**Hand-over after the customer visit: lifter for upright sheets**

The customer cuts and polishes glass and stone. Two people now carry each sheet between upright racks and upright machines. They want a vacuum lifter with suction pads that hangs from a hoist and is steered by one person. Sheets stay upright throughout; nobody needs to tilt or rotate them. Similar shops would bring sales to 60 a year.

**Load**
- 455 kg on sheets from 1.8 x 1.0 m. Up to 250 kg on sheets from 1.0 x 1.0 m. Changeover by hand, without tools.
- Grip at working vacuum at least four times the load, at a friction of 1.
- Proof load of 125 per cent before delivery.
- Within 8 degrees of plumb, both empty and with a full load of 20 mm sheet.

**Fit**
- The gap in front of a sheet is 280 mm.
- At most 75 kg, including the hook.
- It hangs from a 1 t swivel hook, 54 mm across inside the bowl and 20 mm thick.
- Supply is 120 V, 60 Hz, from a NEMA L5-20 connector. There is no compressed air at the hoist.

**Use**
- Full grip within 5 seconds of contact. Pressing it onto the sheet takes at most 200 N.
- After a power failure it still holds twice the load for 10 minutes, with a leak of 3.5 kPa in 2 minutes.
- Low vacuum and power failure must both be heard, even with the mains unplugged.
- No single button press, and no single short circuit in the release controls, may drop a sheet.
- Indoors, 5 to 40 °C, with glass and stone dust.
- Pads wear out, so the shop's own fitter must be able to change one.

**Cost**
Aim for a factory cost of about 4,000 dollars. The customer won't pay for special tooling spread over so few units.

---

## What 455 kg asks of the pads

The sheet weighs 455 x 9.81 = 4,464 N, all of it shear at the pad faces. Fourfold grip at a friction of 1 needs 17.9 kN. At a working vacuum of 54 kPa that is 0.331 m² of pad.

Six pads carry 744 N each. I count only a 280 mm circle of each 305 mm pad: 6 x π x 0.14² = 0.369 m², or 19.9 kN, which is 4.5 times the load.

| Question | Chosen | Alternative, and why it loses |
|---|---|---|
| Pads | six: four in a 530 mm square, two further out | four would each need a 324 mm effective circle, and leave long sheets unsupported at the ends |
| Short sheets | outer arms pull off | fixed arms span 1,597 mm, too long for a 1.0 m sheet |
| Vacuum source | electric pump on the frame | a pump on the wall needs a long trailing hose that can be torn off |
| Frame | welded steel tube | bolted aluminium profile needs a bracket and screws at every joint |
| Sling position | 39 mm behind the lips | on the front plate, 100 mm back, the sheet hangs far off plumb |
| Warning | battery buzzer | mains lamps alone go dark without a sound |

With the arms off, four pads hold 13.3 kN, 5.4 times a 250 kg sheet. The hand guards are then the widest part, 980 mm across.

## Hanging nearly plumb

A 20 mm sheet rests on the pads' ribs, 6 mm behind the free lip, so its centre lies 4 mm ahead of the lips. With the sling 39 mm behind them, the offset is 43 mm. The pads' common centre is 355 mm below the sling, so the sheet alone would hang at atan(43/355) = 6.9 degrees. The lifter's own weight lies behind the sling and reduces this to an estimated 5. Empty, it leans about 6 degrees the other way. From the front plate the same sum gives 16 degrees.

The sling therefore has to sit above the top bar and mostly on its pad side. It runs round a 28 mm spool, carried at one end by the lift plate and at the other by a folded lug that reaches over the bar toward the pads. At 530 kg the lug takes 4.0 kN and the plate 1.2 kN. Bending in the spool is 77 N m / 2,155 mm³ = 36 MPa. The M10 bolt only keeps the spool in place.

## The bar and its pull-off arms

The top bar is 50 x 50 x 4 mm tube. At the lift plate's edge one side's three pads give 744 x (520 + 139 + 234) mm = 664 N m. On 9.8 cm³ that is 68 MPa, and 85 MPa at proof load, against a yield of 355. The uprights are 75 x 50 x 3 mm, and their feet stand just below the lower lips.

Each arm has a 40 mm square spigot that enters the bar by 150 mm and stops short of the inner pad's sleeve. A 10 mm pin, 20 mm inside the joint, acts as the fulcrum. It carries 744 x 221/130 + 744 = 2.0 kN, or 13 MPa in double shear. The pad's load also twists the arm, which adds 744 x 68/37 = 1.4 kN at the worse end of the pin and brings it to about 30 MPa. The spigot sees 164 N m, about 35 MPa. A self-sealing coupler parts the hose, so removing an arm takes two hands and no tools.

## Pads that give without sagging

Each pad slides 7 mm on a 19.9 mm post in two bushes, so all six can meet an uneven sheet. The bushes take the shear. A vertical shoulder screw through a slot retains the post and stops it from turning. The spring has a rate of 1 N/mm and is compressed 20 to 27 mm, so six need 120 to about 160 N.

To change a pad, the fitter pulls its hose or hoses, removes the shoulder screw from above and draws the pad out. On the bench the hose fitting and eight screws come out, which frees the rubber and its disc.

## Four seconds to grip, ten minutes without mains

The bought twin-head pump moves 2 x 34.2 cm² x 0.8 cm x 1,700 rpm = 93 L/min. Flattening the lips expels 2.2 litres, which takes 1.4 s. Drawing down the tank, hoses and pads follows; with flow losses I estimate 4 s. Near full vacuum a piston pulls 300 N on a 4 mm eccentric, 1.2 N m against the motor's peak of 2.2. The pump stands in open air, for cooling, on rubber buffers.

A check valve holds the vacuum when the pump stops. A 0.85 litre tank opens to the pads through a normally open valve whenever they fall below 54 kPa. Twice the load needs 24 kPa, and a leak of 1.75 kPa/min takes 17 minutes to get there.

The control valve rests in suction. Release needs two buttons, each switching one side of its coil.

The buzzer has its own 9 V battery. It is armed above 5 kPa of pad vacuum and silenced by a relay only while the vacuum is above 54 kPa and the mains are live. At 20 mA, 0.55 Ah lasts 27 hours.

## Keeping it within 280 mm

The boxes, filter and pendant lie in one layer on the frame's front, and the pump is set back into the frame's opening. The supply lead stands furthest out, at 236 + 4 = 240 mm. Grips on the frame's front would reach 251 mm and leave 280 - 251 = 29 mm behind them, where hands can be crushed. They therefore stand beside the uprights, 75 mm behind the lips. A folded 3 mm guard, 165 mm back, leaves 162 - 91 = 71 mm for each hand; 500 N on its edge gives 46 N m on 255 mm³, or 180 MPa. The two mains boxes have foam gaskets against dust, and a 40 micron filter protects the valves and pump. The pad hoses run in two branches, one up each upright, held by clips. Cables enter the boxes through glands or a bushing, and the pendant's lead by a round plug.

## Making sixty a year

The cost aim rules out press tools and dies. Only the pads, at 360 a year, still need a casting pattern and a rubber mould.

| Pieces | Material | Process | What it asks of the shape |
|---|---|---|---|
| Bars, uprights, arms, spigots | S355 tube | sawn, drilled; spigots milled | square ends, stock sections |
| Lift plate, rear lug | S355 | laser; only the lug is folded | flat outlines, 10 mm bend radius |
| Hand guards | S355 | laser, folded once | 6 mm bend radius |
| Side and mount plates | S235 | laser | one thickness each |
| Spool | C45 | turned | round features only |
| Posts, sleeves | S355 | turned; posts also milled | sleeves reamed after welding |
| Pad discs | A356 | sand cast, back machined | solid, drafted |
| Pad rubbers | natural rubber | moulded onto the disc | parting line off the sealing edge |
| Mains boxes | 5052 aluminium | laser, fold, weld | lips on two sides only |
| Valve box | DC01 steel | laser, fold | as above |
| Manifold | 6061 aluminium | milled, drilled | straight crossing bores |

Pump, valves, switch, controls, fittings and fasteners are bought.

## Order of assembly

Weld the frame, with its hand guards, and the arms, ream the sleeves, then coat. Fit the tank and pump, then the bushes and pads. The manifold and valves are built as bench groups, and the switch box lid is wired on the bench and plugs in. Arms, spool and sling go on near the end, and the battery drawer last.

## Check against the brief

| Target | Verdict |
|---|---|
| 455 kg, fourfold grip | met by calculation, 4.5; wet or dusty sheets to be tested |
| 1.8 m and 1.0 m sheets | met: 1,597 and 980 mm wide, with pads over 530 + 305 = 835 mm of the 1.0 m height |
| Changeover without tools | met: one sprung pin and one hose coupler per arm, both worked by hand |
| 125 per cent proof load | to be tested |
| Within 8 degrees of plumb | estimated 6 empty, 5 loaded; to be tested |
| 280 mm gap | met by calculation: 240 mm held upright; hanging free and empty, at 6 degrees, it takes 201 x cos 6 + 675 x sin 6 = 271 mm from the lower lips to the selector; past 6.8 degrees the operator must steady it by the handles on the way in, so the lean has to be measured; whether one person can reach round the guards and press both grips in the gap, 920 mm apart, has to be tested |
| 75 kg | estimated 64 to 68 kg without the second circuit; to be weighed with it |
| Hook and 120 V supply | met: 530 kg on a 1 t hook and sling, whose eyes lie in the 54 mm bowl; the L5-20 plug carries 3 A of its 20 A |
| Grip in 5 s | estimated 4 s with one circuit; to be tested with two |
| Press of 200 N | springs need about 160 N; to be tested with the lips |
| 10 minutes without mains | calculated 17; to be tested |
| Audible warning | met in the circuit while the battery is good, which a test button shows, and the sense line is whole, which it doesn't show; loudness on site to be tested |
| Safe release | met: one press or one short closes only one side of the coil, and it needs both |
| 5 to 40 °C and dust | to be tested at both ends |
| Pad change by the fitter | met: one shoulder screw, the hose fitting and eight screws, with hand tools |
| 4,000 dollars | not costed, which has to be done before release, and missed on special tooling; stock tube, laser-cut plate, bought vacuum parts and only two pad tools serve it; those two are still special tooling, which the customer won't pay for, so stock pads with the same grip have to be found before release |

Weak spots, and what must change before release:
- All six pads share one circuit, so a torn pad hose weakens them all and could drop the sheet. They need two separate circuits, each of one outer pad and the square's two pads on the other side, whose valves, added weight and cost have to be worked out: half of 19.9 kN is 2.2 times the load, and with the arms off the two pads left, each taking 1.2 kN down and 1.2 kN sideways, still hold 1.9 times 250 kg.
- If the vacuum switch's sense line is torn off, the lamps go out but the buzzer sounds only briefly. A 1 mm restrictor limits the leak, and the gauge still reads true. Each circuit therefore needs its own vacuum switch and sense line: less than 54 kPa on either sounds the buzzer, and 5 kPa on either keeps it armed.
- Set down on its feet, the lifter must lean on something. It could topple onto someone, so a stand that holds it upright must come with it, whose base and catches have to be worked out.

None of the changes named here or in the table is in the model yet: it still has one circuit with one vacuum switch and sense line, and specially moulded pads, and it has no stand.

design.py (build123d, millimetres) builds the pieces and their assembly, and ends with product, the parts list, where each made piece names the folder of its shop programs. Its other words: bodies: what moves as one, the first standing still; joins: how the copies of a body hold; joints: a tree, each at 0 in the pose drawn; stops: copies that meet at the end of a range; loops: pins that close a linkage; springs: their two ends; cables: drawn only; order: each copy with the way it comes from, and how far; show: about six seconds of the product at work; stands: false if it is held, hung or bolted down; mounted: what a wall, door or bench holds; along: threaded on before the wire is fixed; carries: the load of its use; yearly: how many are made in a year; spec: the ratings, loads, sizes and flows of such a product; turn: leaves its place by turning; drives: what moves each axis; tools: tool points with their payload. Part 1 of 4:

FILE: design.py
"""Six-pad upright vacuum lifter for 455 kg sheets, 120 V, hanging in its sling from a hoist hook.

The pad lips lie in the plane y = 0. A place is given as (x, z, depth), with depth measured from the lips toward the operator,
and z from a level just above the hanging plug's tip.
Most pieces are drawn with x across, y up and z toward the operator.
"""
import math

from build123d import *


FLOOR_Z = -20  # the plug hangs down to this level

# ---- Pad layout
PAD_D = 305
PAD_PITCH = 530
ARM_REACH = 381
PAD_X = PAD_PITCH / 2
OUTER_X = PAD_X + ARM_REACH
LOW_Z = 290
TOP_Z = LOW_Z + PAD_PITCH
PAD_TRAVEL = 7

# ---- Stock and threads
THIN, LID, PLATE, FLAT, THICK, HEAVY = 1.5, 2, 3, 4, 5, 6  # sheet and plate thicknesses
PITCH = {3: 0.5, 4: 0.7, 5: 0.8, 6: 1, 8: 1.25, 10: 1.5}
CLEAR = {3: 3.4, 4: 4.5, 5: 5.5, 6: 6.6}
G8, G8_PITCH = 9.728, 0.907
G4, G4_PITCH = 13.157, 1.337  # pipe thread G1/4
STUD_L = {G8: 8, G4: 12}  # parallel studs to ISO 1179
CLINCH_HOLE = {4: 5.4, 5: 6.4, 6: 8.7}
RIVET_HOLE, RIVET_SINK = 9, 12  # for countersunk blind rivet nuts M6
BRACKET_BEND = 2 * PLATE  # inside radius for S355
PANEL_HOLE = 22.3  # 22 mm panel devices to IEC 60947-5-1

# ---- Frame
TUBE, TUBE_R = 50, 6
TUBE_WALL = 4  # stock 50 x 50 x 4, laid with its seam in the front wall
BACK = 50  # depth of the tubes' pad side
MID, FACE = BACK + TUBE / 2, BACK + TUBE
BAR_HALF = 445
UPRIGHT_X, UPRIGHT_W, UPRIGHT_WALL, FOOT_Z = 360, 75, 3, 137  # the feet stand below the lower lips
CROSS_HALF = UPRIGHT_X - UPRIGHT_W / 2
VENT_D, VENT_Z = 6, (252, 768)
CLIP_Z = (324, 694)  # hose clips on both uprights
LEFT_PLATE_Z, RIGHT_PLATE_Z = (410, 593), (454, 554)  # screws of the side plates
CROSS_CLIP_X, CROSS_CLIP_UP = 25, 8
PLUG_HEAD = 4
PLUG_RIB_GRIP = 0.08  # as sold the ribs are 1 mm over the bore; they are drawn folded back

# ---- Arms
ARM_END = 792
SPIGOT, SPIGOT_WALL, SPIGOT_R = 40, 3, 5  # 40.5 at most, in a bore of 40.7 at least
SPIGOT_PLAY = (TUBE - SPIGOT) / 2 - TUBE_WALL  # it is welded against the back wall, midway up
SPIGOT_SLOT, SPIGOT_LEAD = (13, 10.4), 2  # the pin is free along the slot; across it, it keeps the arm level and untwisted
SEAM_W, SEAM_DEPTH = 10, 1  # groove in the spigot that clears the tubes' inside weld bead
SPIGOT_OUT, SPIGOT_IN = 150, 100  # lengths in the top bar and in the arm
PLUG_WELD_D, PLUG_WELDS = 14, (30, 75)  # from the arm's root
ARM_PIN_X, ARM_PIN_D, ARM_PIN_HOLE = 425, 10, 10.2
DRAIN_X, DRAIN_D = 40, 8  # two holes under each arm, to either side of its pad
BRACKET_X, BRACKET_W, BRACKET_FOOT, BRACKET_H, BRACKET_SCREW, BRACKET_PITCH = 386, 30, 25, 36, 18, 18
COUPLER_UP, COUPLER_HOLE = 24, 12.5

# ---- Lift point
LIFT_W, LIFT_LOW, LIFT_TOP, LIFT_R = 252, 482, 1015, 12
LIFT_DEPTH = 39  # the sling lies between the empty and the loaded centre of gravity: 6 degrees off plumb empty, 5 with 455 kg
SPOOL_Z = 998
SPOOL_D, SPOOL_WAIST, SPOOL_CHEEK, SLING_W = 28, 31, 6.5, 30
LUG_HOLE, PILOT_HOLE, SPOOL_PLAY, PILOT_L = 45, 15, 0.6, 4.5  # the spool's two journals
SPOOL_THREAD, SPOOL_DRILL = 26, 30  # depths of the blind M10 hole
LIFT_SPARE_HOLES = [(-105, 990, 6), (-105, 888, 6), (-23, 935, 6), (-23, 900, 6), (75, 955, 6), (100, 915, 26)]  # x, z, d: for options
LUG_BACK = LIFT_DEPTH - SPOOL_WAIST / 2 - SPOOL_CHEEK
LUG_W, LUG_R, LUG_BEND, LUG_WEB, LUG_RIM, LUG_ROOT = 120, 36, 2 * THICK, 83, 18, 85  # web's reach below the spool's axis, cheeks' depth at the web, their height at the lift plate
BOWL_Z, BOWL_R, HOOK_THICK, BLOCK_Z = 1493, 27, 20, 1558
EYE_Z, EYE_W, EYE_T = 1340, 58, 4

# ---- Handles
HANDLE_X, HANDLE_Z, HANDLE_DEPTH = 460, 640, MID  # beside the uprights, level with the pads' common centre
UPRIGHT_SIDE = UPRIGHT_X + UPRIGHT_W / 2
GUARD_W, GUARD_H, GUARD_DEPTH = 92.5, 170, 165  # leaves 71 mm behind the grip for a gloved hand
HANDLE_D, HANDLE_WALL, GRIP_D, GRIP_BORE = 25, 1.5, 32, 24.9  # as sold the grip's bore is 22; it is drawn stretched over the tube
HANDLE_L = 200
STANDOFF_W, CSK_D = 32, 13.5
HANDLE_PLUG_L = 16

# ---- Pads and their mounts; heights count from the lip
LIP_EDGE, LIP_LAND, LIP_ROOT_R, LIP_ROOT_H = 1.5, 2, 121, 16
SHOULDER_R, SHOULDER_H, CROWN_R, PAD_BLEND = 118, 20.5, 92, 4
PAD_FACE, PAD_FACE_R = 9, 114  # six pads give up 2.2 litres as their lips flatten: 4 s to full hold
RIB_RADII, RIB_W, RIB_H, CHANNELS, CHANNEL_W = (22, 42, 78, 100), 7, 3, 4, 6
DISC_FRONT, DISC_T, DISC_R, DISC_RIM, DISC_HUB_R, DISC_STEP, DISC_DRAFT = 14, 13, 112, 4, 84, 3, 0.2
DISC_BACK = DISC_FRONT + DISC_T
DISC_THREAD, DISC_DRILL = 9.3, 10.6  # depths of the blind M5 holes
DISC_FILLET, RECESS_D, RECESS_DEPTH = 3, 26, 7.5  # the recess takes the post's screw
MOUNT_D, PAD_SCREWS, PAD_SCREW_R = 172, 8, 75
MOUNT_BACK = DISC_BACK + FLAT
PORT_R, PORT_CLEAR = 60, 16
SCREEN_D, SCREEN_T, SCREEN_MOUTH = 16, 1, 14.4
PAD_BUSH_BORE, PAD_BUSH_D, PAD_BUSH_L = 20, 23, 15  # wrapped bushes to ISO 3547
SLEEVE_NOSE_D, SLEEVE_HOLE, SLEEVE_L = 30, 28, 48
SLEEVE_FRONT = MOUNT_BACK + PAD_TRAVEL  # the mount plate stops on it
PAD_BUSH_DEPTHS = (SLEEVE_FRONT + SLEEVE_L - PAD_BUSH_L, SLEEVE_FRONT + 1)
POST_D, POST_L = PAD_BUSH_BORE - 0.1, 56
NECK_HOLE, NECK_FLAT, NECK_PLAY, NECK_L = 14, 1.5, 0.3, FLAT - 0.5  # a D-shaped neck clocks the post in its plate
POST_THREAD, POST_DRILL = 16, 19  # depths of the blind M8 hole
CROSS_PIN_D, CROSS_PIN_HOLE, CROSS_PIN_DEPTH, SLOT_W = 8, 8.2, 63, 9
SPRING_D, SPRING_WIRE, SPRING_COILS, SPRING_FREE = 14, 1.1, 7, 44  # 20 to 27 N: a push of 120 to 160 N on the handles closes all six
SPRING_HOLE, SPRING_POCKET = 15, 15  # in the post's end
SPRING_SEAT = MOUNT_BACK + POST_L - SPRING_POCKET
SPRING_FITTED = FACE - TUBE_WALL - SPRING_SEAT

# ---- Pump and tank
PUMP_Z, PUMP_DEPTH, PUMP_D, PUMP_HALF = 390, 125, 112, 120
PUMP_FOOT_X, PUMP_FOOT_Y, BUFFER_H = 95, 46, 15
PUMP_PLATE_W, PUMP_PLATE_LOW, PUMP_PLATE_TOP, PUMP_WINDOW = 216, LOW_Z - 15, 451, (150, 96)
HEAD_X, HEAD_L, HEAD_W, HEAD_SCREW = 64, 96, 90, (56, 74)
ECCENTRIC, ROD_L, PUMP_BORE, SHAFT_D = 4, 70, 66, 12
AIR_SLOT, AIR_SLOT_X = (50, 5), (27, 36)  # outlets for the cooling air, over the end windings
DECK, SLEEVE_TOP, HEAD_BASE, PUMP_PORT_Y, PUMP_PORT_H = 56, 78, 84, 18, 94
TANK_D, TANK_WALL, TANK_L, TANK_Z, BAND_X, BAND_W = 75, 2, 220, 224.5, 77, 13
CAP_H, CAP_FLAT_D, CAP_RIM, CAP_SPIGOT = 11, 30, 3, 3
RAIL_L, RAIL_GAP, RAIL_NOTCH = 200, 37, (15, 2)
RAIL_H = LOW_Z - TUBE / 2 - TANK_Z - math.sqrt(TANK_D**2 - RAIL_GAP**2) / 2

# ---- Boxes: folded trays with two return lips
LIP_W, LIP_SCREW, LID_INSET, LID_R, RELIEF, CORNER_GAP = 16, 9, 4, 3, 1, 0.4
GASKET_T, GASKET_SET, GASKET_END = 3, 2, 6  # closed-cell foam under the lids of the two mains boxes: free, squeezed, and its width over the end walls
SWITCH_AT, SWITCH_SIZE = (-17, 802), (430, 88, 66)
SWITCH_BACK = FACE + THICK
SWITCH_FRONT = SWITCH_BACK + SWITCH_SIZE[2] + GASKET_SET
SWITCH_FIX = [(x, SWITCH_AT[1] + up) for x in (-112, 105) for up in (-18, 18)]
BREAKER_X, BREAKER_PITCH, BREAKER_HOLE, SELECTOR_X, LAMP_X = 10, 21, 10.2, 75, 136
BARRIER_X, BARRIER_HOLES = -67, (78, 11)
HEAD_CLEAR = 10  # holes in the lift plate for the screws of the strip on the box's floor
TRANSFORMER_X, TRANSFORMER_HOLES = -172, 72
SWITCH_EARTH, LID_EARTH, FRAME_EARTH = (45, 802), (42, 812), (-20, 782)
GLAND_DEPTH, GLAND_HOLE, SMALL_GLAND_HOLE = 140, 20.3, 16.3  # for M20 and M16 glands
PUMP_GLAND_Z, SUPPLY_GLAND_Z, CONTROL_GLAND_Z = 782, 783, 816
RETURN_X, GROMMET_HOLE = -47, 20

VALVE_AT, VALVE_SIZE = (34, 618), (156, 232, 88)
VALVE_BACK = FACE + THICK + FLAT
VALVE_FLOOR, VALVE_FRONT = VALVE_BACK + THIN, VALVE_BACK + VALVE_SIZE[2]
VALVE_LEFT, VALVE_RIGHT = VALVE_AT[0] - VALVE_SIZE[0] / 2, VALVE_AT[0] + VALVE_SIZE[0] / 2
BOX_FOOT, BOX_FOOT_HOLES, BOX_FOOT_EDGE = (148, 36), 124, 8
BLANK_X, BLANK_Z, BLANK_HOLES = 2, (687, 539), 66  # four screws blank the lid's fixings for options
STRIP_X, STRIP_Z, STRIP_HOLES = 64, (562, 532), 66
VALVE_EARTH, VALVE_LID_EARTH = (44, 640), (80, 545)
SOCKET_Z, RETURN_GLAND_Z, FEED_GLAND_Z, SIDE_DEPTH = 667, 609, 716, 165
MANIFOLD_AT, MANIFOLD_SIZE = (53, 703), (106, 54, 30)
PIPE_DEPTH = VALVE_FLOOR + MANIFOLD_SIZE[2] / 2
RESERVE_X, TANK_PORT_X, FILTER_PORT_X = 16, 40, 68  # ports of the manifold
SENSE_AT, SENSE_WAY, SENSE_HOLE = (92, 704), 35, 20  # the vacuum switch's own way, and the holes behind it for the sense line
PAD_GALLERY, TANK_GALLERY, GALLERY_D, MANIFOLD_SCREW_AT = -9, 10, 8.8, [(28, 703), (79, 684)]
PORT_THREAD = {G8: 10, G4: 15}  # a stud's length and two pitches
SEAT_D, SEAT_START, SEAT_MOUTH, SEAT_LEAD = 7, -4, 8, 30  # reamed seats of the cartridges' O-rings, with a lead-in of 30 degrees
CONTROL_AT, CONTROL_SIZE, CONTROL_SCREWS = (-12, 597), (36, 42, 30), [(25, -26), (25, 26)]
RELIEF_TEE_L, CHECK_L, MAIN_ELBOW_H, ELBOW_H, EXTENSION_L = 36, 32, 14, 12, 36
PRESSURE_Z = CONTROL_AT[1] + CONTROL_SIZE[1] / 2 + RELIEF_TEE_L + MAIN_ELBOW_H
SUCTION_Z = CONTROL_AT[1] - CONTROL_SIZE[1] / 2 - CHECK_L - MAIN_ELBOW_H
BUZZER_AT, ALARM_RELAY_AT, TEST_Z, BATTERY_Z = (708, 140), (708, 172), 566, 523  # the alarm, in the valve box's left wall; pairs are z and depth
TEST_HOLE, BATTERY_CUTOUT = 12.4, (34.8, 24.8)  # with room for the powder coat
RELAY_PEG = 10  # below the alarm relay's screw

SIDE_FACE = FACE + PLATE
STARTER_AT, STARTER_SIZE, COVER_LEG = (-265, 422), (110, 153, 82), 30
STARTER_FLOOR, STARTER_FRONT = SIDE_FACE + THIN, SIDE_FACE + STARTER_SIZE[2] + GASKET_SET
STARTER_IN_X, STARTER_OUT_X, STARTER_GLAND_DEPTH, STARTER_LID_SCREWS = -321, -232, 135, 80
RELAY_AT, RELAY_HOLES, CAPACITOR_AT, CAPACITOR_HOLES = (-293, 408), 47.6, (-225, 428), 70
STARTER_STRIP_AT, STARTER_EARTH, COVER_EARTH, STARTER_FIX = (-283, 458), (-257, 385), (-270, 400), [(-257, 425), (-212, 378)]

# ---- Side plates and what they carry
SIDE_IN, SIDE_OUT, SIDE_TOP, SIDE_CHAMFER, SIDE_R = 188, 384, 650, 54, 4
LEFT_PLATE_LOW, RIGHT_PLATE_LOW = 320, 426
PENDANT_AT, PENDANT_SIZE, PENDANT_HOLES, PENDANT_COVER = (-241, 571), (76, 168, 68), 120, 20
PENDANT_FRONT = SIDE_FACE + PENDANT_SIZE[2]
PENDANT_LAMP_Z, RELEASE_Z, ENABLE_Z, PENDANT_NECK = 600, 545, 506, 15
SPARE_SCREW_AT = (-198, 345)
HOLDER_X, HOLDER_Z, HOLDER_HOLES = 225, (509, 634), 26
HOLDER_W, HOLDER_H, FINGER_L = 126, 26, 30
HOLDER_DEPTH = PENDANT_SIZE[2] + 15  # the pendant drops in between the screws' heads and the fingers
LEDGE_W, LEDGE_DROP, LEDGE_DEPTH, LEDGE_LIP, TAB_H = 50, 44, HOLDER_DEPTH - PLATE, 27, 36
LINER_L = 60
FILTER_AT, FILTER_DEPTH, FILTER_W, FILTER_BOLT_Z, FILTER_BOLTS = (229, 410), 150, 60, 441, 44
GAUGE_X, GAUGE_Z, GAUGE_D, TEE_ARM = 175, 323, 56, 14
CLIP_REACH, CLIP_AXIS, CLIP_LEGS = 14.5, 7.8, 2.2  # P-clip 10 x 15
PLUG_AT, PLUG_LEAN, SPARE_AT, SPARE_LEAN, LEAD_DEPTH = (241, FLOOR_Z + 81.7), 12, (428, 536, 135), -25, 205
CORD_D = 6
MAIN_HOSE_D, PAD_HOSE_D, SENSE_HOSE_D = 15, 9.5, 6
HOSE_TIE_AT = (-134, 590, 124)  # a cable tie holds the tank's hose to the pump's

UP = (Align.CENTER, Align.CENTER, Align.MIN)
CUT = Mode.SUBTRACT
SIDES = (-1, 1)


# ---------------------------------------------------------------- Features
def peg(d, start, end, mode=Mode.ADD):
    """A cylinder from point to point."""
    way = Vector(end) - Vector(start)
    with Locations(Plane(start, z_dir=way)):
        Cylinder(d / 2, way.length, align=UP, mode=mode)


def rod(d, low, high, mode=Mode.ADD):
    """A cylinder along z."""
    peg(d, (0, 0, low), (0, 0, high), mode)


def block(xs, ys, zs, mode=Mode.ADD):
    """A box between two values on each axis."""
    with Locations(tuple(sum(pair) / 2 for pair in (xs, ys, zs))):
        Box(*(abs(b - a) for a, b in (xs, ys, zs)), mode=mode)


def prism(flats, low, high, sides=6, mode=Mode.ADD):
    """A hexagon, or another regular prism, along z."""
    with BuildSketch(Plane.XY.offset(low)) as outline:
        RegularPolygon(flats / 2, sides, major_radius=False)
    extrude(outline.sketch, amount=high - low, mode=mode)


def slab(length, width, radius, low, high, at=(0, 0), mode=Mode.ADD):
    """A rounded rectangle, extruded along z."""
    with BuildSketch(Plane.XY.offset(low)) as outline:
        with Locations(at):
            RectangleRounded(length, width, radius)
    extrude(outline.sketch, amount=high - low, mode=mode)


def turned(profile, mode=Mode.ADD):
    """A profile of (radius, z), revolved about z."""
    with BuildSketch(Plane.XZ) as half:
        Polygon(*profile, align=None)
    revolve(half.sketch, Axis.Z, mode=mode)


def folded(corners, thick, radius=None):
    """The section of a folded sheet, with an inside radius of one thickness unless given; the corners run along its outside, turning left."""
    radius = radius or thick
    ways = [(Vector(b) - Vector(a)).normalized() for a, b in zip(corners, corners[1:])]
    lefts = [Vector(-way.Y, way.X) * thick for way in ways]
    inside = [Vector(c) + step for c, step in zip(corners, [lefts[0], *(a + b for a, b in zip(lefts, lefts[1:])), lefts[-1]])]
    with BuildSketch() as section:
        with BuildLine():
            FilletPolyline(*corners, radius=radius + thick)
            FilletPolyline(*inside, radius=radius)
            Line(corners[0], inside[0])
            Line(corners[-1], inside[-1])
        make_face()
    return section.sketch


def tube_section(plane, width, height, wall, radius):
    with BuildSketch(plane) as section:
        RectangleRounded(width, height, radius)
        RectangleRounded(width - 2 * wall, height - 2 * wall, radius - wall, mode=CUT)
    return section.sketch


def drill(holes):
    """Holes given as (mouth, direction, diameter, depth, tapped)."""
    for mouth, way, d, depth, _ in holes:
        peg(d, mouth, Vector(mouth) + Vector(way) * depth, CUT)


def sink(seats):
    """Countersunk holes for rivet nuts."""
    drill(seats)
    for mouth, way, d, *_ in seats:
        with Locations(Plane(mouth, z_dir=way)):
            Cone(RIVET_SINK / 2, d / 2, (RIVET_SINK - d) / 2, align=UP, mode=CUT)


def pierce(holes):
    """Holes in a sketch, given as (x, y, diameter)."""
    for x, y, d in holes:
        with Locations((x, y)):
            Circle(d / 2, mode=CUT)


def pair(x, z, across=0, up=0):
    """Two points that lie to either side of (x, z)."""
    return [(x + side * across / 2, z + side * up / 2) for side in SIDES]


def grid(x, z, across, up):
    return [(x + i * across / 2, z + k * up / 2) for k in SIDES for i in SIDES]


def sized(points, d, origin=(0, 0)):
    """Holes of one size, measured from a piece's origin."""
    return [(x - origin[0], z - origin[1], d) for x, z in points]


# ---------------------------------------------------------------- Frame
def face_hole(x, y, d, wall):
    return (x, y, TUBE / 2), (0, 0, -1), d, wall + 1, False


def back_hole(x, d):
    return (x, 0, -TUBE / 2), (0, 0, 1), d, TUBE_WALL + 1, False


def cross_holes(x):
    """A pad's cross pin passes the top wall and the sleeve, and screws into the bottom wall."""
    mouth = (x, TUBE / 2, CROSS_PIN_DEPTH - MID)
    return [(mouth, (0, -1, 0), CROSS_PIN_HOLE, TUBE_WALL + 1, False), (mouth, (0, -1, 0), 6, TUBE, True)]


def mirrored(holes):
    return [((-x, y, z), *rest) for (x, y, z), *rest in holes]


SLEEVE_HOLES = [back_hole(side * PAD_X, SLEEVE_HOLE) for side in SIDES]
CROSS_HOLES = [hole for side in SIDES for hole in cross_holes(side * PAD_X)]
TOP_BAR_HOLES = SLEEVE_HOLES + [hole for side in SIDES for hole in (
    ((side * ARM_PIN_X, 0, TUBE / 2), (0, 0, -1), ARM_PIN_HOLE, TUBE, False),
    *(((side * (BRACKET_X - BRACKET_SCREW), TUBE / 2, k * BRACKET_PITCH / 2), (0, -1, 0), 4, TUBE_WALL + 1, True) for k in SIDES))]
CROSSMEMBER_SEATS = [face_hole(side * CROSS_CLIP_X, CROSS_CLIP_UP, RIVET_HOLE, TUBE_WALL) for side in SIDES]
ARM_SPAN = (BAR_HALF - OUTER_X, ARM_END - OUTER_X)  # from its pad's axis
ARM_HOLES = [back_hole(0, SLEEVE_HOLE), *(back_hole(ARM_SPAN[0] + x, PLUG_WELD_D) for x in PLUG_WELDS),
             *(((side * DRAIN_X, -TUBE / 2, 0), (0, 1, 0), DRAIN_D, TUBE_WALL + 1, False) for side in SIDES)]
UPRIGHT_L = TOP_Z - TUBE / 2 - FOOT_Z
UPRIGHT_HOLES = [face_hole(0, z - FOOT_Z, VENT_D, UPRIGHT_WALL) for z in VENT_Z]


def upright_seats(plate_screws):
    return [face_hole(0, z - FOOT_Z, RIVET_HOLE, UPRIGHT_WALL) for z in (*CLIP_Z, *plate_screws)]


def square_tube(start, end, holes, size=TUBE, wall=TUBE_WALL, radius=TUBE_R):
    with BuildPart() as tube:
        extrude(tube_section(Plane.YZ.offset(start), size, size, wall, radius), amount=end - start)
        drill(holes)
    return tube.part


def make_top_bar():
    return square_tube(-BAR_HALF, BAR_HALF, TOP_BAR_HOLES + CROSS_HOLES)


def make_crossmember():
    with BuildPart() as tube:
        add(square_tube(-CROSS_HALF, CROSS_HALF, SLEEVE_HOLES + CROSS_HOLES))
        sink(CROSSMEMBER_SEATS)
    return tube.part


def make_arm():
    return square_tube(*ARM_SPAN, ARM_HOLES + cross_holes(0))


def make_left_arm():
    with BuildPart() as arm:
        add(make_arm())
        mirror(about=Plane.YZ, mode=Mode.REPLACE)
    return arm.part


def make_arm_spigot():
    with BuildPart() as spigot:
        add(square_tube(-SPIGOT_OUT, SPIGOT_IN, [], SPIGOT, SPIGOT_WALL, SPIGOT_R))
        chamfer(spigot.faces().sort_by(Axis.X)[0].outer_wire().edges(), SPIGOT_LEAD)
        block((-SPIGOT_OUT, SPIGOT_IN), (-SEAM_W / 2, SEAM_W / 2), (SPIGOT / 2 - SEAM_DEPTH, SPIGOT / 2), CUT)
        with BuildSketch() as slot:
            with Locations((ARM_PIN_X - BAR_HALF, 0)):
                SlotOverall(*SPIGOT_SLOT)
        extrude(slot.sketch, amount=SPIGOT, both=True, mode=CUT)
    return spigot.part


def upright(plate_screws):
    with BuildPart() as tube:
        extrude(tube_section(Plane.XZ, UPRIGHT_W, TUBE, UPRIGHT_WALL, TUBE_R), amount=UPRIGHT_L, dir=(0, 1, 0))
        drill(UPRIGHT_HOLES)
        sink(upright_seats(plate_screws))
    return tube.part


def make_left_upright():
    return upright(LEFT_PLATE_Z)


def make_right_upright():
    return upright(RIGHT_PLATE_Z)


FOOT_SCREW_AT = grid(*VALVE_AT, BOX_FOOT_HOLES, VALVE_SIZE[1] + BOX_FOOT[1] - 2 * BOX_FOOT_EDGE)
FLOOR_STRIP_SCREW_AT = pair(BARRIER_X, SWITCH_AT[1], STRIP_HOLES)
LIFT_TAPS = sized([*SWITCH_FIX, FRAME_EARTH], 4, (0, SPOOL_Z)) + sized(FOOT_SCREW_AT, 5, (0, SPOOL_Z))


def make_lift_plate():
    with BuildPart() as plate:
        with BuildSketch():
            with Locations((0, (LIFT_LOW + LIFT_TOP) / 2 - SPOOL_Z)):
                RectangleRounded(LIFT_W, LIFT_TOP - LIFT_LOW, LIFT_R)
            Circle(PILOT_HOLE / 2, mode=CUT)
            pierce([(x, z - SPOOL_Z, d) for x, z, d in LIFT_SPARE_HOLES] + LIFT_TAPS)
            pierce(sized([SENSE_AT], SENSE_HOLE, (0, SPOOL_Z)) + sized(FLOOR_STRIP_SCREW_AT, HEAD_CLEAR, (0, SPOOL_Z)))
        extrude(amount=THICK)
    return plate.part


def make_rear_lug():
    """A channel that reaches back over the top bar. It is welded to the bar and the lift plate, with a mandrel through both holes for the spool."""
    x, reach, foot = LUG_W / 2, FACE - LUG_BACK, TOP_Z + TUBE / 2 - SPOOL_Z
    with BuildPart() as lug:
        extrude(Plane.XZ * folded([(-x, reach), (-x, 0), (x, 0), (x, reach)], THICK, LUG_BEND), amount=-foot, both=True)
        with BuildSketch(Plane.YZ) as cheek:
            Polygon((LUG_R + 1, 0), (LUG_R + 1, LUG_RIM), (0, LUG_RIM), (foot + LUG_ROOT, reach), (foot + TUBE_R, reach), (foot, reach - TUBE_R), (foot, reach - TUBE + TUBE_R),
                    (-LUG_WEB, LUG_RIM), (-LUG_WEB, 0), align=None)
        extrude(cheek.sketch, amount=LUG_W, both=True, mode=Mode.INTERSECT)
        with BuildSketch() as web:
            Rectangle(LUG_W, -foot, align=(Align.CENTER, Align.MAX))
            Circle(LUG_R)
            Circle(LUG_HOLE / 2, mode=CUT)
        extrude(web.sketch, amount=reach, mode=Mode.INTERSECT)
    return lug.part


SPOOL_FLANGE_D, PILOT_D = LUG_HOLE - SPOOL_PLAY, PILOT_HOLE - SPOOL_PLAY
SPOOL_SHOULDER, SPOOL_NECK = FACE - LUG_BACK, SPOOL_WAIST + 2 * SPOOL_CHEEK
SPOOL_L = SPOOL_SHOULDER + PILOT_L


def make_lift_spool():
    """Its rear flange bears in the lug and its pilot in the lift plate, so the bolt only keeps it in; the flanges hold the sling to its place."""
    with BuildPart() as spool:
        rod(SPOOL_D, 0, SPOOL_SHOULDER)
        rod(SPOOL_FLANGE_D, 0, SPOOL_CHEEK)
        rod(SPOOL_FLANGE_D, SPOOL_NECK - SPOOL_CHEEK, SPOOL_NECK)
        chamfer(spool.edges().filter_by(GeomType.CIRCLE).group_by(SortBy.RADIUS)[-1], 1)
        rod(PILOT_D, SPOOL_SHOULDER, SPOOL_L)
        chamfer(spool.edges().sort_by(Axis.Z)[-1], 0.5)
        with Locations((0, 0, SPOOL_L)):
            Hole(10 / 2, SPOOL_THREAD)
            Hole((10 - PITCH[10]) / 2, SPOOL_DRILL)
    return spool.part


def make_handle_standoff():
    reach = HANDLE_X - UPRIGHT_SIDE
    with BuildPart() as standoff:
        with BuildSketch() as outline:
            with Locations((0, (reach - STANDOFF_W / 2) / 2)):
                Rectangle(STANDOFF_W, reach + STANDOFF_W / 2)
            fillet(outline.vertices().group_by(Axis.Y)[0], STANDOFF_W / 4)
        extrude(amount=HEAVY)
        with Locations((0, 0, HEAVY)):
            CounterSinkHole(CLEAR[6] / 2, CSK_D / 2, counter_sink_angle=90)
    return standoff.part


def make_hand_guard():
    """Welded flat against the upright's side; it bends outward behind the hand."""
    depth = GUARD_DEPTH - HANDLE_DEPTH
    with BuildPart() as guard:
        extrude(Plane.XZ * folded([(GUARD_W, depth), (0, depth), (0, 0)], PLATE, BRACKET_BEND), amount=GUARD_H / 2, both=True)
        fillet(guard.edges().group_by(SortBy.LENGTH)[0], SIDE_R)
    return guard.part


HANDLE_TUBE_L = HANDLE_L - 2 * FLAT


def make_handle_tube():
    with BuildPart() as tube:
        Cylinder(HANDLE_D / 2, HANDLE_TUBE_L)
        Hole(HANDLE_D / 2 - HANDLE_WALL)
    return tube.part


HANDLE_PLUG_D = HANDLE_D - 2 * HANDLE_WALL - 0.2


def make_handle_plug():
    with BuildPart() as plug:
        rod(HANDLE_D, -FLAT, 0)
        rod(HANDLE_PLUG_D, -HANDLE_PLUG_L, -FLAT)
        chamfer(plug.edges().sort_by(Axis.Z)[0], 1)
        Hole(6 / 2)
    return plug.part


PUMP_FEET = grid(0, PUMP_Z, 2 * PUMP_FOOT_X, 2 * PUMP_FOOT_Y)


def make_pump_plate():
    with BuildPart() as plate:
        with BuildSketch():
            with Locations((0, (PUMP_PLATE_LOW + PUMP_PLATE_TOP) / 2 - PUMP_Z)):
                RectangleRounded(PUMP_PLATE_W, PUMP_PLATE_TOP - PUMP_PLATE_LOW, SIDE_R)
            with Locations((0, -LIFT_R)):
                RectangleRounded(*PUMP_WINDOW, LIFT_R, mode=CUT)
            pierce(sized(PUMP_FEET, CLEAR[6], (0, PUMP_Z)))
        extrude(amount=FLAT)
    return plate.part


# ---------------------------------------------------------------- Tank
def make_tank_rail():
    """Stands on edge under the crossmember; the tank's bands pass through its notches."""
    with BuildPart() as rail:
        with BuildSketch():
            Rectangle(RAIL_L, RAIL_H, align=(Align.CENTER, Align.MAX))
            with GridLocations(2 * BAND_X, 0, 2, 1):
                Rectangle(*RAIL_NOTCH, align=(Align.CENTER, Align.MAX), mode=CUT)
        extrude(amount=PLATE)
    return rail.part


def make_tank_shell():
    with BuildPart() as shell:
        Cylinder(TANK_D / 2, TANK_L)
        Hole(TANK_D / 2 - TANK_WALL)
    return shell.part


CAP_SPIGOT_D = TANK_D - 2 * TANK_WALL - 0.4
CAP_DOME_R = (((TANK_D - CAP_FLAT_D) / 2) ** 2 + (CAP_H - CAP_RIM) ** 2) / (2 * (CAP_H - CAP_RIM))  # runs out level at the flat


def tank_cap(ported):
    with BuildPart() as cap:
        with BuildSketch(Plane.XZ):
            with BuildLine():
                Polyline((CAP_FLAT_D / 2, CAP_H), (0, CAP_H), (0, -CAP_SPIGOT), (CAP_SPIGOT_D / 2, -CAP_SPIGOT), (CAP_SPIGOT_D / 2, 0), (TANK_D / 2, 0), (TANK_D / 2, CAP_RIM))
                RadiusArc((CAP_FLAT_D / 2, CAP_H), (TANK_D / 2, CAP_RIM), CAP_DOME_R)
            make_face()
        revolve(axis=Axis.Z)
        if ported:
            Hole(G8 / 2)
    return cap.part


def make_tank_cap():
    return tank_cap(False)


def make_tank_port_cap():
    return tank_cap(True)


# ---------------------------------------------------------------- Pads
PAD_SCREW_AT = [(PAD_SCREW_R * math.cos(k * math.tau / PAD_SCREWS), PAD_SCREW_R * math.sin(k * math.tau / PAD_SCREWS)) for k in range(PAD_SCREWS)]


def disc_outside(stock=0):
    """The disc's drafted outer shape, with stock on its back."""
    root = DISC_HUB_R + DISC_DRAFT
    with BuildPart() as outside:
        with BuildSketch(Plane.XZ) as half:
            Polygon((0, DISC_FRONT), (DISC_R, DISC_FRONT), (DISC_R - DISC_DRAFT, DISC_FRONT + DISC_RIM), (root, DISC_BACK - DISC_STEP),
                    (DISC_HUB_R - DISC_DRAFT * stock / DISC_STEP, DISC_BACK + stock), (0, DISC_BACK + stock), align=None)
            fillet(half.vertices().sort_by_distance((root, DISC_BACK - DISC_STEP))[0], DISC_FILLET)
        revolve(axis=Axis.Z)
    return outside.part


def make_backing_disc():
    """Solid, so that the mould backs it all over while the rubber is pressed on."""
    core = 5 - PITCH[5]
    with BuildPart() as disc:
        add(disc_outside())
        rod(RECESS_D, DISC_BACK - RECESS_DEPTH, DISC_BACK, CUT)
        with Locations(*[(x, y, DISC_BACK) for x, y in PAD_SCREW_AT]):
            Hole(5 / 2, DISC_THREAD)
            Hole(core / 2, DISC_DRILL)
        with Locations((0, PORT_R, DISC_BACK)):
            Hole(G8 / 2)
    return disc.part


def make_pad_rubber():
    """The lip seals; four broken rings carry the sheet and let the air through to the port."""
    with BuildPart() as pad:
        with BuildSketch(Plane.XZ) as half:
            Polygon((0, PAD_FACE), (PAD_FACE_R, PAD_FACE), (PAD_D / 2 - LIP_LAND, 0), (PAD_D / 2, 0), (PAD_D / 2, LIP_EDGE),
                    (LIP_ROOT_R, LIP_ROOT_H), (SHOULDER_R, SHOULDER_H), (CROWN_R, DISC_BACK), (0, DISC_BACK), align=None)
            fillet(half.vertices().filter_by_position(Axis.Y, LIP_ROOT_H, SHOULDER_H), PAD_BLEND)
        revolve(half.sketch, Axis.Z)
        with BuildSketch(Plane.XY.offset(PAD_FACE)):
            for radius in reversed(RIB_RADII):
                Circle(radius + RIB_W / 2)
                Circle(radius - RIB_W / 2, mode=CUT)
            with PolarLocations(0, CHANNELS // 2):
                Rectangle(PAD_D, CHANNEL_W, mode=CUT)
        extrude(amount=-RIB_H)
        add(disc_outside(), mode=CUT)
        with Locations((0, PORT_R)):
            rod(SCREEN_MOUTH, PAD_FACE, DISC_FRONT, CUT)
            rod(SCREEN_D, DISC_FRONT - SCREEN_T, DISC_FRONT, CUT)  # the screen snaps in behind a rim
    return pad.part


def mount_plate(ports):
    with BuildPart() as plate:
        with BuildSketch():
            Circle(MOUNT_D / 2)
            pierce([(0, 0, NECK_HOLE)] + sized(PAD_SCREW_AT, CLEAR[5]) + sized([(0, y) for y in ports], PORT_CLEAR))
            with Locations((0, NECK_HOLE / 2)):  # the flat for the post's neck
                Rectangle(NECK_HOLE, 2 * NECK_FLAT)
        extrude(amount=FLAT)
    return plate.part


def make_mount_plate():
    return mount_plate([PORT_R])


def make_inner_mount_plate():
    return mount_plate([PORT_R, -PORT_R])


NECK_D, NECK_FLAT_AT = NECK_HOLE - NECK_PLAY, (NECK_HOLE - NECK_PLAY) / 2 - NECK_FLAT
SLOT_L = SLOT_W + PAD_TRAVEL
SLOT_MID = CROSS_PIN_DEPTH + CROSS_PIN_D / 2 - SLOT_L / 2 - MOUNT_BACK


def make_pad_post():
    """Slides in two bushes, which take the pad's shear and keep it square; the cross pin in its slot keeps it in, and the spring sits in its end."""
    with BuildPart() as post:
        rod(POST_D, 0, POST_L)
        chamfer(post.edges().sort_by(Axis.Z)[-1], 1)
        rod(NECK_D, -NECK_L, 0)
        chamfer(post.edges().sort_by(Axis.Z)[0], 0.5)
        block((-NECK_D, NECK_D), (NECK_FLAT_AT, NECK_D), (-NECK_L, 0), CUT)
        rod(8, -NECK_L, POST_THREAD - NECK_L, CUT)
        rod(6.8, -NECK_L, POST_DRILL - NECK_L, CUT)
        rod(SPRING_HOLE, POST_L - SPRING_POCKET, POST_L, CUT)
        with BuildSketch(Plane.XZ):
            with Locations((0, SLOT_MID)):
                SlotOverall(SLOT_L, SLOT_W, rotation=90)
        extrude(amount=POST_D, both=True, mode=CUT)
    return post.part


SLEEVE_D, SLEEVE_NOSE_L, SLEEVE_PIN = SLEEVE_HOLE - 0.2, BACK - SLEEVE_FRONT, CROSS_PIN_DEPTH - SLEEVE_FRONT
SLEEVE_CROSS_HOLE = [((0, SLEEVE_D / 2, SLEEVE_PIN), (0, -1, 0), CROSS_PIN_HOLE, SLEEVE_D, False)]


def make_pad_sleeve():
    """Welded into the tube's back wall."""
    with BuildPart() as sleeve:
        rod(SLEEVE_NOSE_D, 0, SLEEVE_NOSE_L)
        rod(SLEEVE_D, SLEEVE_NOSE_L, SLEEVE_L)
        chamfer(sleeve.edges().sort_by(Axis.Z)[-1], 0.5)
        Hole(PAD_BUSH_D / 2)
        chamfer(sleeve.edges().group_by(Axis.Z)[0].sort_by(SortBy.RADIUS)[0], 0.5)
        drill(SLEEVE_CROSS_HOLE)
    return sleeve.part


def make_pad_spring():  # the room that its coils take up
    with BuildPart() as spring:
        Cylinder(SPRING_D / 2, SPRING_FITTED, align=UP)
        Hole(SPRING_D / 2 - SPRING_WIRE)
    return spring.part


def make_coupler_bracket():
    with BuildPart() as bracket:
        extrude(Plane.XZ * folded([(-BRACKET_FOOT, 0), (0, 0), (0, BRACKET_H)], PLATE, BRACKET_BEND), amount=BRACKET_W / 2, both=True)
        fillet(bracket.edges().group_by(SortBy.LENGTH)[0], SIDE_R)
        with Locations(*pair(-BRACKET_SCREW, 0, up=BRACKET_PITCH)):
            rod(CLEAR[4], 0, PLATE, CUT)
        peg(COUPLER_HOLE, (-PLATE, 0, COUPLER_UP), (0, 0, COUPLER_UP), CUT)
    return bracket.part


# ---------------------------------------------------------------- Boxes
def tray(size, floor_holes, wall_holes, lid_screws):
    """A floor with four walls; the two walls along x have return lips with clinch nuts for the lid.
    On the two mains boxes the corner seams and reliefs are TIG welded shut, and the rim is dressed flat for the gasket; the beads are left out"""
    length, width, height = size
    x, y, bend = length / 2, width / 2, 2 * THIN
    with BuildPart() as box:
        extrude(Plane.YZ * folded([(LIP_W - y, height), (-y, height), (-y, 0), (y, 0), (y, height), (y - LIP_W, height)], THIN), amount=x, both=True)
        for side in SIDES:  # corner reliefs
            block((side * (x - bend), side * x), (-y, y), (0, bend + RELIEF), CUT)
            block((side * (x - THIN - 2 * CORNER_GAP), side * x), (-y, y), (height - bend - RELIEF, height), CUT)
        extrude(Plane.XZ * folded([(-x, height), (-x, 0), (x, 0), (x, height)], THIN), amount=y - bend, both=True)
        for side in SIDES:  # the end walls close the corners
            block((side * (x - THIN), side * x), (THIN + CORNER_GAP - y, y - THIN - CORNER_GAP), (bend + RELIEF, height))
        drill([((u, v, 0), (0, 0, 1), d, THIN, False) for u, v, d in floor_holes])
        drill([(mouth, way, d, THIN, False) for mouth, way, d in wall_holes])
        drill([((u, v, height), (0, 0, -1), CLINCH_HOLE[4], THIN, False) for u, v in lid_screws])
    return box.part


def end_hole(size, side, y, height, d):
    return (side * size[0] / 2, y, height), (-side, 0, 0), d


def side_hole(size, side, x, height, d):
    return (x, side * size[1] / 2, height), (0, -side, 0), d


def lid_screws(size, along=None):
    return grid(0, 0, along or size[0] - 2 * LIP_SCREW - LID_INSET, size[1] - 2 * LIP_SCREW)


def flat_lid(size, holes):
    with BuildPart() as lid:
        with BuildSketch():
            RectangleRounded(size[0], size[1] - 2 * LID_INSET, LID_R)
            pierce(sized(lid_screws(size), CLEAR[4]) + holes)
        extrude(amount=LID)
    return lid.part


def gasket(size, screws):
    """Glued to the lid; it lies on both lips and across the end walls. Drawn before it is squeezed."""
    with BuildPart() as frame:
        with BuildSketch():
            RectangleRounded(size[0], size[1] - 2 * LID_INSET, LID_R)
            RectangleRounded(size[0] - 2 * GASKET_END, size[1] - 2 * LIP_W, LID_R, mode=CUT)
            pierce(sized(screws, CLEAR[4]))
        extrude(amount=GASKET_T)
    return frame.part


MIDDLE_SCREWS = pair(0, 0, up=SWITCH_SIZE[1] - 2 * LIP_SCREW)  # of the switch box's long lid
TRANSFORMER_SCREW_AT = pair(TRANSFORMER_X, SWITCH_AT[1], TRANSFORMER_HOLES)
BREAKER_AT = [(BREAKER_X, SWITCH_AT[1] + k * BREAKER_PITCH) for k in (1, 0, -1)]
BARRIER_SCREW_AT = grid(BARRIER_X, SWITCH_AT[1], *BARRIER_HOLES)


def make_switch_box():
    x, z = SWITCH_AT
    height = GLAND_DEPTH - SWITCH_BACK
    floor = sized([*SWITCH_FIX, *FLOOR_STRIP_SCREW_AT, FRAME_EARTH], CLEAR[4], SWITCH_AT) + sized(TRANSFORMER_SCREW_AT, CLINCH_HOLE[4], SWITCH_AT) + sized([SWITCH_EARTH], 4, SWITCH_AT)
    walls = [end_hole(SWITCH_SIZE, side, level - z, height, GLAND_HOLE) for side, level in ((-1, PUMP_GLAND_Z), (1, SUPPLY_GLAND_Z), (1, CONTROL_GLAND_Z))]
    with BuildPart() as box:
        add(tray(SWITCH_SIZE, floor, walls, lid_screws(SWITCH_SIZE) + MIDDLE_SCREWS))
        with BuildSketch(Plane((RETURN_X - x, -SWITCH_SIZE[1] / 2, height), x_dir=(1, 0, 0), z_dir=(0, 1, 0))):  # for the strain relief bushing
            Circle(BUSH_HOLE / 2)
            Rectangle(BUSH_HOLE + 1, BUSH_FLATS, mode=Mode.INTERSECT)
        extrude(amount=THIN, mode=CUT)
    return box.part


def make_switch_box_lid():
    devices = [(SELECTOR_X, SWITCH_AT[1]), (LAMP_X, SWITCH_AT[1])]
    return flat_lid(SWITCH_SIZE, sized(MIDDLE_SCREWS, CLEAR[4]) + sized(devices, PANEL_HOLE, SWITCH_AT) + sized(BREAKER_AT, BREAKER_HOLE, SWITCH_AT)
                    + sized(BARRIER_SCREW_AT, CLEAR[3], SWITCH_AT) + sized([LID_EARTH], 4, SWITCH_AT))


def make_switch_box_gasket():
    return gasket(SWITCH_SIZE, lid_screws(SWITCH_SIZE) + MIDDLE_SCREWS)


CONTROL_SCREW_AT = [(CONTROL_AT[0] + x, CONTROL_AT[1] + z) for x, z in CONTROL_SCREWS]
STRIP_SCREW_AT = [spot for z in STRIP_Z for spot in pair(STRIP_X, z, STRIP_HOLES)]
BLANK_SCREW_AT = [spot for z in BLANK_Z for spot in pair(BLANK_X, z, BLANK_HOLES)]
ALARM_HOLES = [(*BUZZER_AT, PANEL_HOLE), (TEST_Z, SIDE_DEPTH, TEST_HOLE), (*ALARM_RELAY_AT, CLEAR[4]), (ALARM_RELAY_AT[0] - RELAY_PEG, ALARM_RELAY_AT[1], CLEAR[3])]


def make_valve_box():
    x, z = VALVE_AT
    pipe, side = PIPE_DEPTH - VALVE_BACK, SIDE_DEPTH - VALVE_BACK
    walls = [*(end_hole(VALVE_SIZE, -1, level - z, pipe, GROMMET_HOLE) for level in (PRESSURE_Z, SUCTION_Z)),
             *(end_hole(VALVE_SIZE, -1, level - z, side, GLAND_HOLE) for level in (SOCKET_Z, RETURN_GLAND_Z)),
             *(end_hole(VALVE_SIZE, -1, level - z, depth - VALVE_BACK, d) for level, depth, d in ALARM_HOLES),
             end_hole(VALVE_SIZE, 1, FEED_GLAND_Z - z, side, SMALL_GLAND_HOLE),
             *(side_hole(VALVE_SIZE, 1, port - x, pipe, PORT_CLEAR) for port in (TANK_PORT_X, FILTER_PORT_X))]
    floor = (sized(MANIFOLD_SCREW_AT + CONTROL_SCREW_AT, CLINCH_HOLE[4], VALVE_AT) + sized(STRIP_SCREW_AT, CLEAR[4], VALVE_AT)
             + sized([VALVE_EARTH], 4, VALVE_AT) + sized([SENSE_AT], SENSE_HOLE, VALVE_AT))
    with BuildPart() as box:
        add(tray(VALVE_SIZE, floor, walls, lid_screws(VALVE_SIZE)))
        with BuildSketch(Plane((VALVE_LEFT - x, BATTERY_Z - z, side), x_dir=(0, 0, 1), z_dir=(1, 0, 0))):  # for the battery holder
            RectangleRounded(*BATTERY_CUTOUT, 1)
        extrude(amount=THIN, mode=CUT)
    return box.part


def make_valve_box_lid():
    return flat_lid(VALVE_SIZE, sized(BLANK_SCREW_AT, CLINCH_HOLE[4], VALVE_AT) + sized([VALVE_LID_EARTH], 4, VALVE_AT))


def make_box_foot():
    with BuildPart() as foot:
        with BuildSketch():
            RectangleRounded(*BOX_FOOT, SIDE_R)
            pierce(sized(pair(0, BOX_FOOT[1] / 2 - BOX_FOOT_EDGE, BOX_FOOT_HOLES), CLEAR[5]))
        extrude(amount=FLAT)
    return foot.part


STARTER_PART_SCREW_AT = pair(*RELAY_AT, up=RELAY_HOLES) + pair(*CAPACITOR_AT, up=CAPACITOR_HOLES)
STARTER_STRIP_SCREW_AT = pair(*STARTER_STRIP_AT, STRIP_HOLES)


def make_starter_box():
    """Drawn with x up, so that its lips lie to the left and right."""
    x, z = STARTER_AT
    floor = sized(STARTER_PART_SCREW_AT + STARTER_STRIP_SCREW_AT, CLEAR[4], STARTER_AT) + sized(STARTER_FIX, CLEAR[5], STARTER_AT) + sized([STARTER_EARTH], 4, STARTER_AT)
    walls = [end_hole(STARTER_SIZE, side, x - gland, STARTER_GLAND_DEPTH - SIDE_FACE, GLAND_HOLE) for side, gland in ((1, STARTER_IN_X), (-1, STARTER_OUT_X))]
    return tray(STARTER_SIZE, [(v, -u, d) for u, v, d in floor], walls, lid_screws(STARTER_SIZE, STARTER_LID_SCREWS))


def make_starter_cover():
    y = STARTER_SIZE[1] / 2 + CORNER_GAP + THIN
    with BuildPart() as cover:
        extrude(Plane.YZ * folded([(y, THIN - COVER_LEG), (y, THIN), (-y, THIN), (-y, THIN - COVER_LEG)], THIN), amount=STARTER_SIZE[0] / 2, both=True)
        fillet(cover.edges().group_by(Axis.Z)[0].filter_by(Axis.Y), LID_R)
        with Locations((COVER_EARTH[1] - STARTER_AT[1], STARTER_AT[0] - COVER_EARTH[0], THIN)):
            Hole(4 / 2)
        with Locations(*[(u, v, THIN) for u, v in lid_screws(STARTER_SIZE, STARTER_LID_SCREWS)]):
            Hole(CLEAR[4] / 2)
    return cover.part


def make_starter_gasket():
    return gasket(STARTER_SIZE, lid_screws(STARTER_SIZE, STARTER_LID_SCREWS))


def manifold_port(x, side, d):
    return (x - MANIFOLD_AT[0], side * MANIFOLD_SIZE[1] / 2, 0), (0, -side, 0), d


SENSE_X, SENSE_Y = SENSE_AT[0] - MANIFOLD_AT[0], SENSE_AT[1] - MANIFOLD_AT[1]

GALLERY_PORTS = [((-MANIFOLD_SIZE[0] / 2, y, 0), (1, 0, 0), G8) for y in (PAD_GALLERY, TANK_GALLERY)]
MANIFOLD_PORTS = [*(manifold_port(x, -1, G8) for x in (RESERVE_X, TANK_PORT_X, FILTER_PORT_X)), *(manifold_port(x, 1, G8) for x in (TANK_PORT_X, FILTER_PORT_X)), *GALLERY_PORTS,
                  manifold_port(SENSE_AT[0], -1, G4), ((SENSE_X, SENSE_Y, -MANIFOLD_SIZE[2] / 2), (0, 0, 1), G8)]
G4_CORE, G4_DRILL = 11.8, 17.5
SEAT_STEP = 0.3 * (GALLERY_D - SEAT_MOUTH)  # what is left of the drill's point


def make_manifold():
    """The lower gallery leads to the pads, the upper one to the tank; the reserve valve and the tank's check valve stand between them.
    The vacuum switch has a way of its own, which opens only to the sense line from the pads."""
    left, low, high = -MANIFOLD_SIZE[0] / 2, -MANIFOLD_SIZE[1] / 2, MANIFOLD_SIZE[1] / 2
    reserve, tank, filter_ = (x - MANIFOLD_AT[0] for x in (RESERVE_X, TANK_PORT_X, FILTER_PORT_X))
    with BuildPart() as manifold:
        Box(*MANIFOLD_SIZE)
        peg(GALLERY_D, (left, PAD_GALLERY, 0), (filter_, PAD_GALLERY, 0), CUT)
        peg(GALLERY_D, (left, TANK_GALLERY, 0), (tank, TANK_GALLERY, 0), CUT)
        peg(GALLERY_D, (SENSE_X, SENSE_Y, -MANIFOLD_SIZE[2] / 2), (SENSE_X, SENSE_Y, 0), CUT)
        for x, start, top in ((reserve, low, SEAT_START), (tank, low, SEAT_START), (tank, TANK_GALLERY, high), (filter_, low, high), (SENSE_X, low, low + SENSE_WAY)):
            peg(GALLERY_D, (x, start, 0), (x, top, 0), CUT)
        with Locations(*(Plane((tank, TANK_GALLERY, 0), z_dir=way) for way in ((0, -1, 0), (1, 0, 0)))):  # the drills' points
            Cone(GALLERY_D / 2, 0, 0.3 * GALLERY_D, align=UP, mode=CUT)
        for x in (reserve, tank):
            peg(SEAT_D, (x, SEAT_START, 0), (x, TANK_GALLERY, 0), CUT)
            with Locations(Plane((x, SEAT_START, 0), z_dir=(0, 1, 0))):
                Cone(GALLERY_D / 2, SEAT_MOUTH / 2, SEAT_STEP, align=UP, mode=CUT)
                with Locations((0, 0, SEAT_STEP)):
                    Cone(SEAT_MOUTH / 2, SEAT_D / 2, (SEAT_MOUTH - SEAT_D) / 2 / math.tan(math.radians(SEAT_LEAD)), align=UP, mode=CUT)
        peg(G4_CORE, (SENSE_X, low, 0), (SENSE_X, low + G4_DRILL, 0), CUT)
        drill([(mouth, way, d, PORT_THREAD[d], True) for mouth, way, d in MANIFOLD_PORTS])
        with Locations(*[(x - MANIFOLD_AT[0], z - MANIFOLD_AT[1]) for x, z in MANIFOLD_SCREW_AT]):
            Hole(CLEAR[4] / 2)
    return manifold.part


# ---------------------------------------------------------------- Side plates and the holder for a movable pendant
PENDANT_SCREW_AT = pair(*PENDANT_AT, up=PENDANT_HOLES)
HOLDER_SCREW_AT = [spot for z in HOLDER_Z for spot in pair(HOLDER_X, z, HOLDER_HOLES)]
FILTER_BOLT_AT = pair(FILTER_AT[0], FILTER_BOLT_Z, FILTER_BOLTS)
LEFT_ORIGIN, RIGHT_ORIGIN = (-UPRIGHT_X, SIDE_TOP), (UPRIGHT_X, SIDE_TOP)
LEFT_SCREW_AT = [*STARTER_FIX, SPARE_SCREW_AT]
LEFT_NUT_HOLES = sized(STARTER_PART_SCREW_AT, CLINCH_HOLE[4], LEFT_ORIGIN) + sized(LEFT_SCREW_AT, CLINCH_HOLE[5], LEFT_ORIGIN)
RIGHT_NUT_HOLES = sized(HOLDER_SCREW_AT, CLINCH_HOLE[5], RIGHT_ORIGIN) + sized(FILTER_BOLT_AT, CLINCH_HOLE[6], RIGHT_ORIGIN)


def side_plate(side, low, screws, holes):
    inner, outer, bottom = side * (SIDE_IN - UPRIGHT_X), side * (SIDE_OUT - UPRIGHT_X), low - SIDE_TOP
    step = max(low, screws[0] - SIDE_CHAMFER / 2) - SIDE_TOP
    neck = -side * (UPRIGHT_W / 2 - SIDE_R)
    heel = [(neck, bottom), (neck, step)] if step > bottom + SIDE_CHAMFER else []
    with BuildPart() as plate:
        with BuildSketch() as outline:
            corners = [(inner, 0), (inner, bottom), *heel, (outer, step if heel else bottom), (outer, -SIDE_CHAMFER), (outer - side * SIDE_CHAMFER, 0)]
            Polygon(*corners[::side], align=None)
            fillet(outline.vertices(), SIDE_R)
            pierce([(0, z - SIDE_TOP, CLEAR[6]) for z in screws] + holes)
        extrude(amount=PLATE)
    return plate.part


def make_left_plate():
    return side_plate(-1, LEFT_PLATE_LOW, LEFT_PLATE_Z, LEFT_NUT_HOLES + sized(PENDANT_SCREW_AT, CLEAR[5], LEFT_ORIGIN) + sized(STARTER_STRIP_SCREW_AT, CLEAR[4], LEFT_ORIGIN))


def make_right_plate():
    return side_plate(1, RIGHT_PLATE_LOW, RIGHT_PLATE_Z, RIGHT_NUT_HOLES)


def make_holder_clip():
    x = HOLDER_W / 2
    with BuildPart() as clip:
        extrude(Plane.XZ * folded([(FINGER_L - x, HOLDER_DEPTH), (-x, HOLDER_DEPTH), (-x, 0), (x, 0), (x, HOLDER_DEPTH), (x - FINGER_L, HOLDER_DEPTH)], PLATE, BRACKET_BEND), amount=HOLDER_H / 2, both=True)
        fillet(clip.edges().group_by(SortBy.LENGTH)[0], LID_R)
        with GridLocations(HOLDER_HOLES, 0, 2, 1):
            rod(CLEAR[5], 0, PLATE, CUT)
    return clip.part


def make_holder_ledge():
    with BuildPart() as ledge:
        extrude(Plane.YZ * folded([(LEDGE_LIP - LEDGE_DROP, LEDGE_DEPTH), (-LEDGE_DROP, LEDGE_DEPTH), (-LEDGE_DROP, 0), (HOLDER_H / 2, 0)], PLATE, BRACKET_BEND), amount=LEDGE_W / 2, both=True)
        fillet(ledge.edges().group_by(SortBy.LENGTH)[0], LID_R)
        with GridLocations(HOLDER_HOLES, 0, 2, 1):
            rod(CLEAR[5], 0, PLATE, CUT)
    return ledge.part


def make_holder_tab():
    with BuildPart() as tab:
        with BuildSketch():
            RectangleRounded(LEDGE_W, TAB_H, SIDE_R)
            pierce(sized(pair(0, 0, HOLDER_HOLES), CLEAR[5]))
        extrude(amount=PLATE)
    return tab.part


def make_holder_liner():
    with BuildPart() as liner:
        with BuildSketch():
            RectangleRounded(LINER_L, HOLDER_H, 1)
        extrude(amount=PLATE)
    return liner.part


# ---------------------------------------------------------------- Bought: fasteners. Those with no lock nut or lock washer go in with medium thread locker.
def shank(d, length):
    turned([(0, 0), (0, -length), (0.4 * d, -length), (d / 2, 0.1 * d - length), (d / 2, 0)])


def make_pan_screw(d, length):  # ISO 7045
    head, high = {3: (5.6, 2.4), 4: (8, 3.1), 5: (9.5, 3.7), 6: (12, 4.6)}[d]
    with BuildPart() as screw:
        rod(head, 0, high)
        fillet(screw.edges().sort_by(Axis.Z)[-1], 0.55 * high)
        shank(d, length)
        with Locations((0, 0, high)):
            with PolarLocations(0, 2, angular_range=180):
                Box(d, 0.2 * d, high, mode=CUT)
    return screw.part


def make_hex_bolt(d, length):  # ISO 4017
    flats, high = {6: (10, 4), 10: (16, 6.4)}[d]
    with BuildPart() as bolt:
        prism(flats, 0, high)
        turned([(0, 0), (flats, 0), (flats, high - 0.3 * flats), (flats / 2, high), (0, high)], Mode.INTERSECT)
        shank(d, length)
    return bolt.part


def make_cap_screw(d, length):  # ISO 4762
    with BuildPart() as screw:
        rod(1.5 * d + 1, 0, d)
        shank(d, length)
        prism(d - 1, 0.45 * d, d, mode=CUT)
    return screw.part


def make_button_screw(d, length):  # ISO 7380
    head, high = 1.75 * d, 0.55 * d
    with BuildPart() as screw:
        with BuildSketch(Plane.XZ):
            with BuildLine():
                Polyline((0.35 * d, high), (0, high), (0, 0), (head / 2, 0), (head / 2, 0.15 * high))
                RadiusArc((0.35 * d, high), (head / 2, 0.15 * high), d)
            make_face()
        revolve(axis=Axis.Z)
        shank(d, length)
        prism(d - 3, high - 2.6, high, mode=CUT)
    return screw.part


def make_countersunk_screw(d, length):  # ISO 10642
    with BuildPart() as screw:
        turned([(0, 0), (0, -0.62 * d), (d / 2, -0.62 * d), (1.12 * d, 0)])
        shank(d, length)
        prism(d - 2, -0.44 * d, 0, mode=CUT)
    return screw.part


def make_nut(d, locking=False):  # ISO 4032, or ISO 7040 with a nylon insert
    flats, high, collar = {4: (7, 3.2, 5), 6: (10, 5.2, 7)}[d]
    with BuildPart() as nut:
        prism(flats, 0, high)
        if locking:
            turned([(0, high), (0.47 * flats, high), (0.4 * flats, collar), (0, collar)])
        Hole(d / 2)
    return nut.part


def ring(outside, inside, low, high):
    with BuildPart() as part:
        rod(outside, low, high)
        rod(inside, low, high, CUT)
    return part.part


LARGE_WASHER_T = 2


def make_lift_washer():  # ISO 7089 M10
    return ring(20, 10.5, 0, LARGE_WASHER_T)


def make_post_washer():  # ISO 7093 M8
    return ring(24, 8.4, 0, LARGE_WASHER_T)
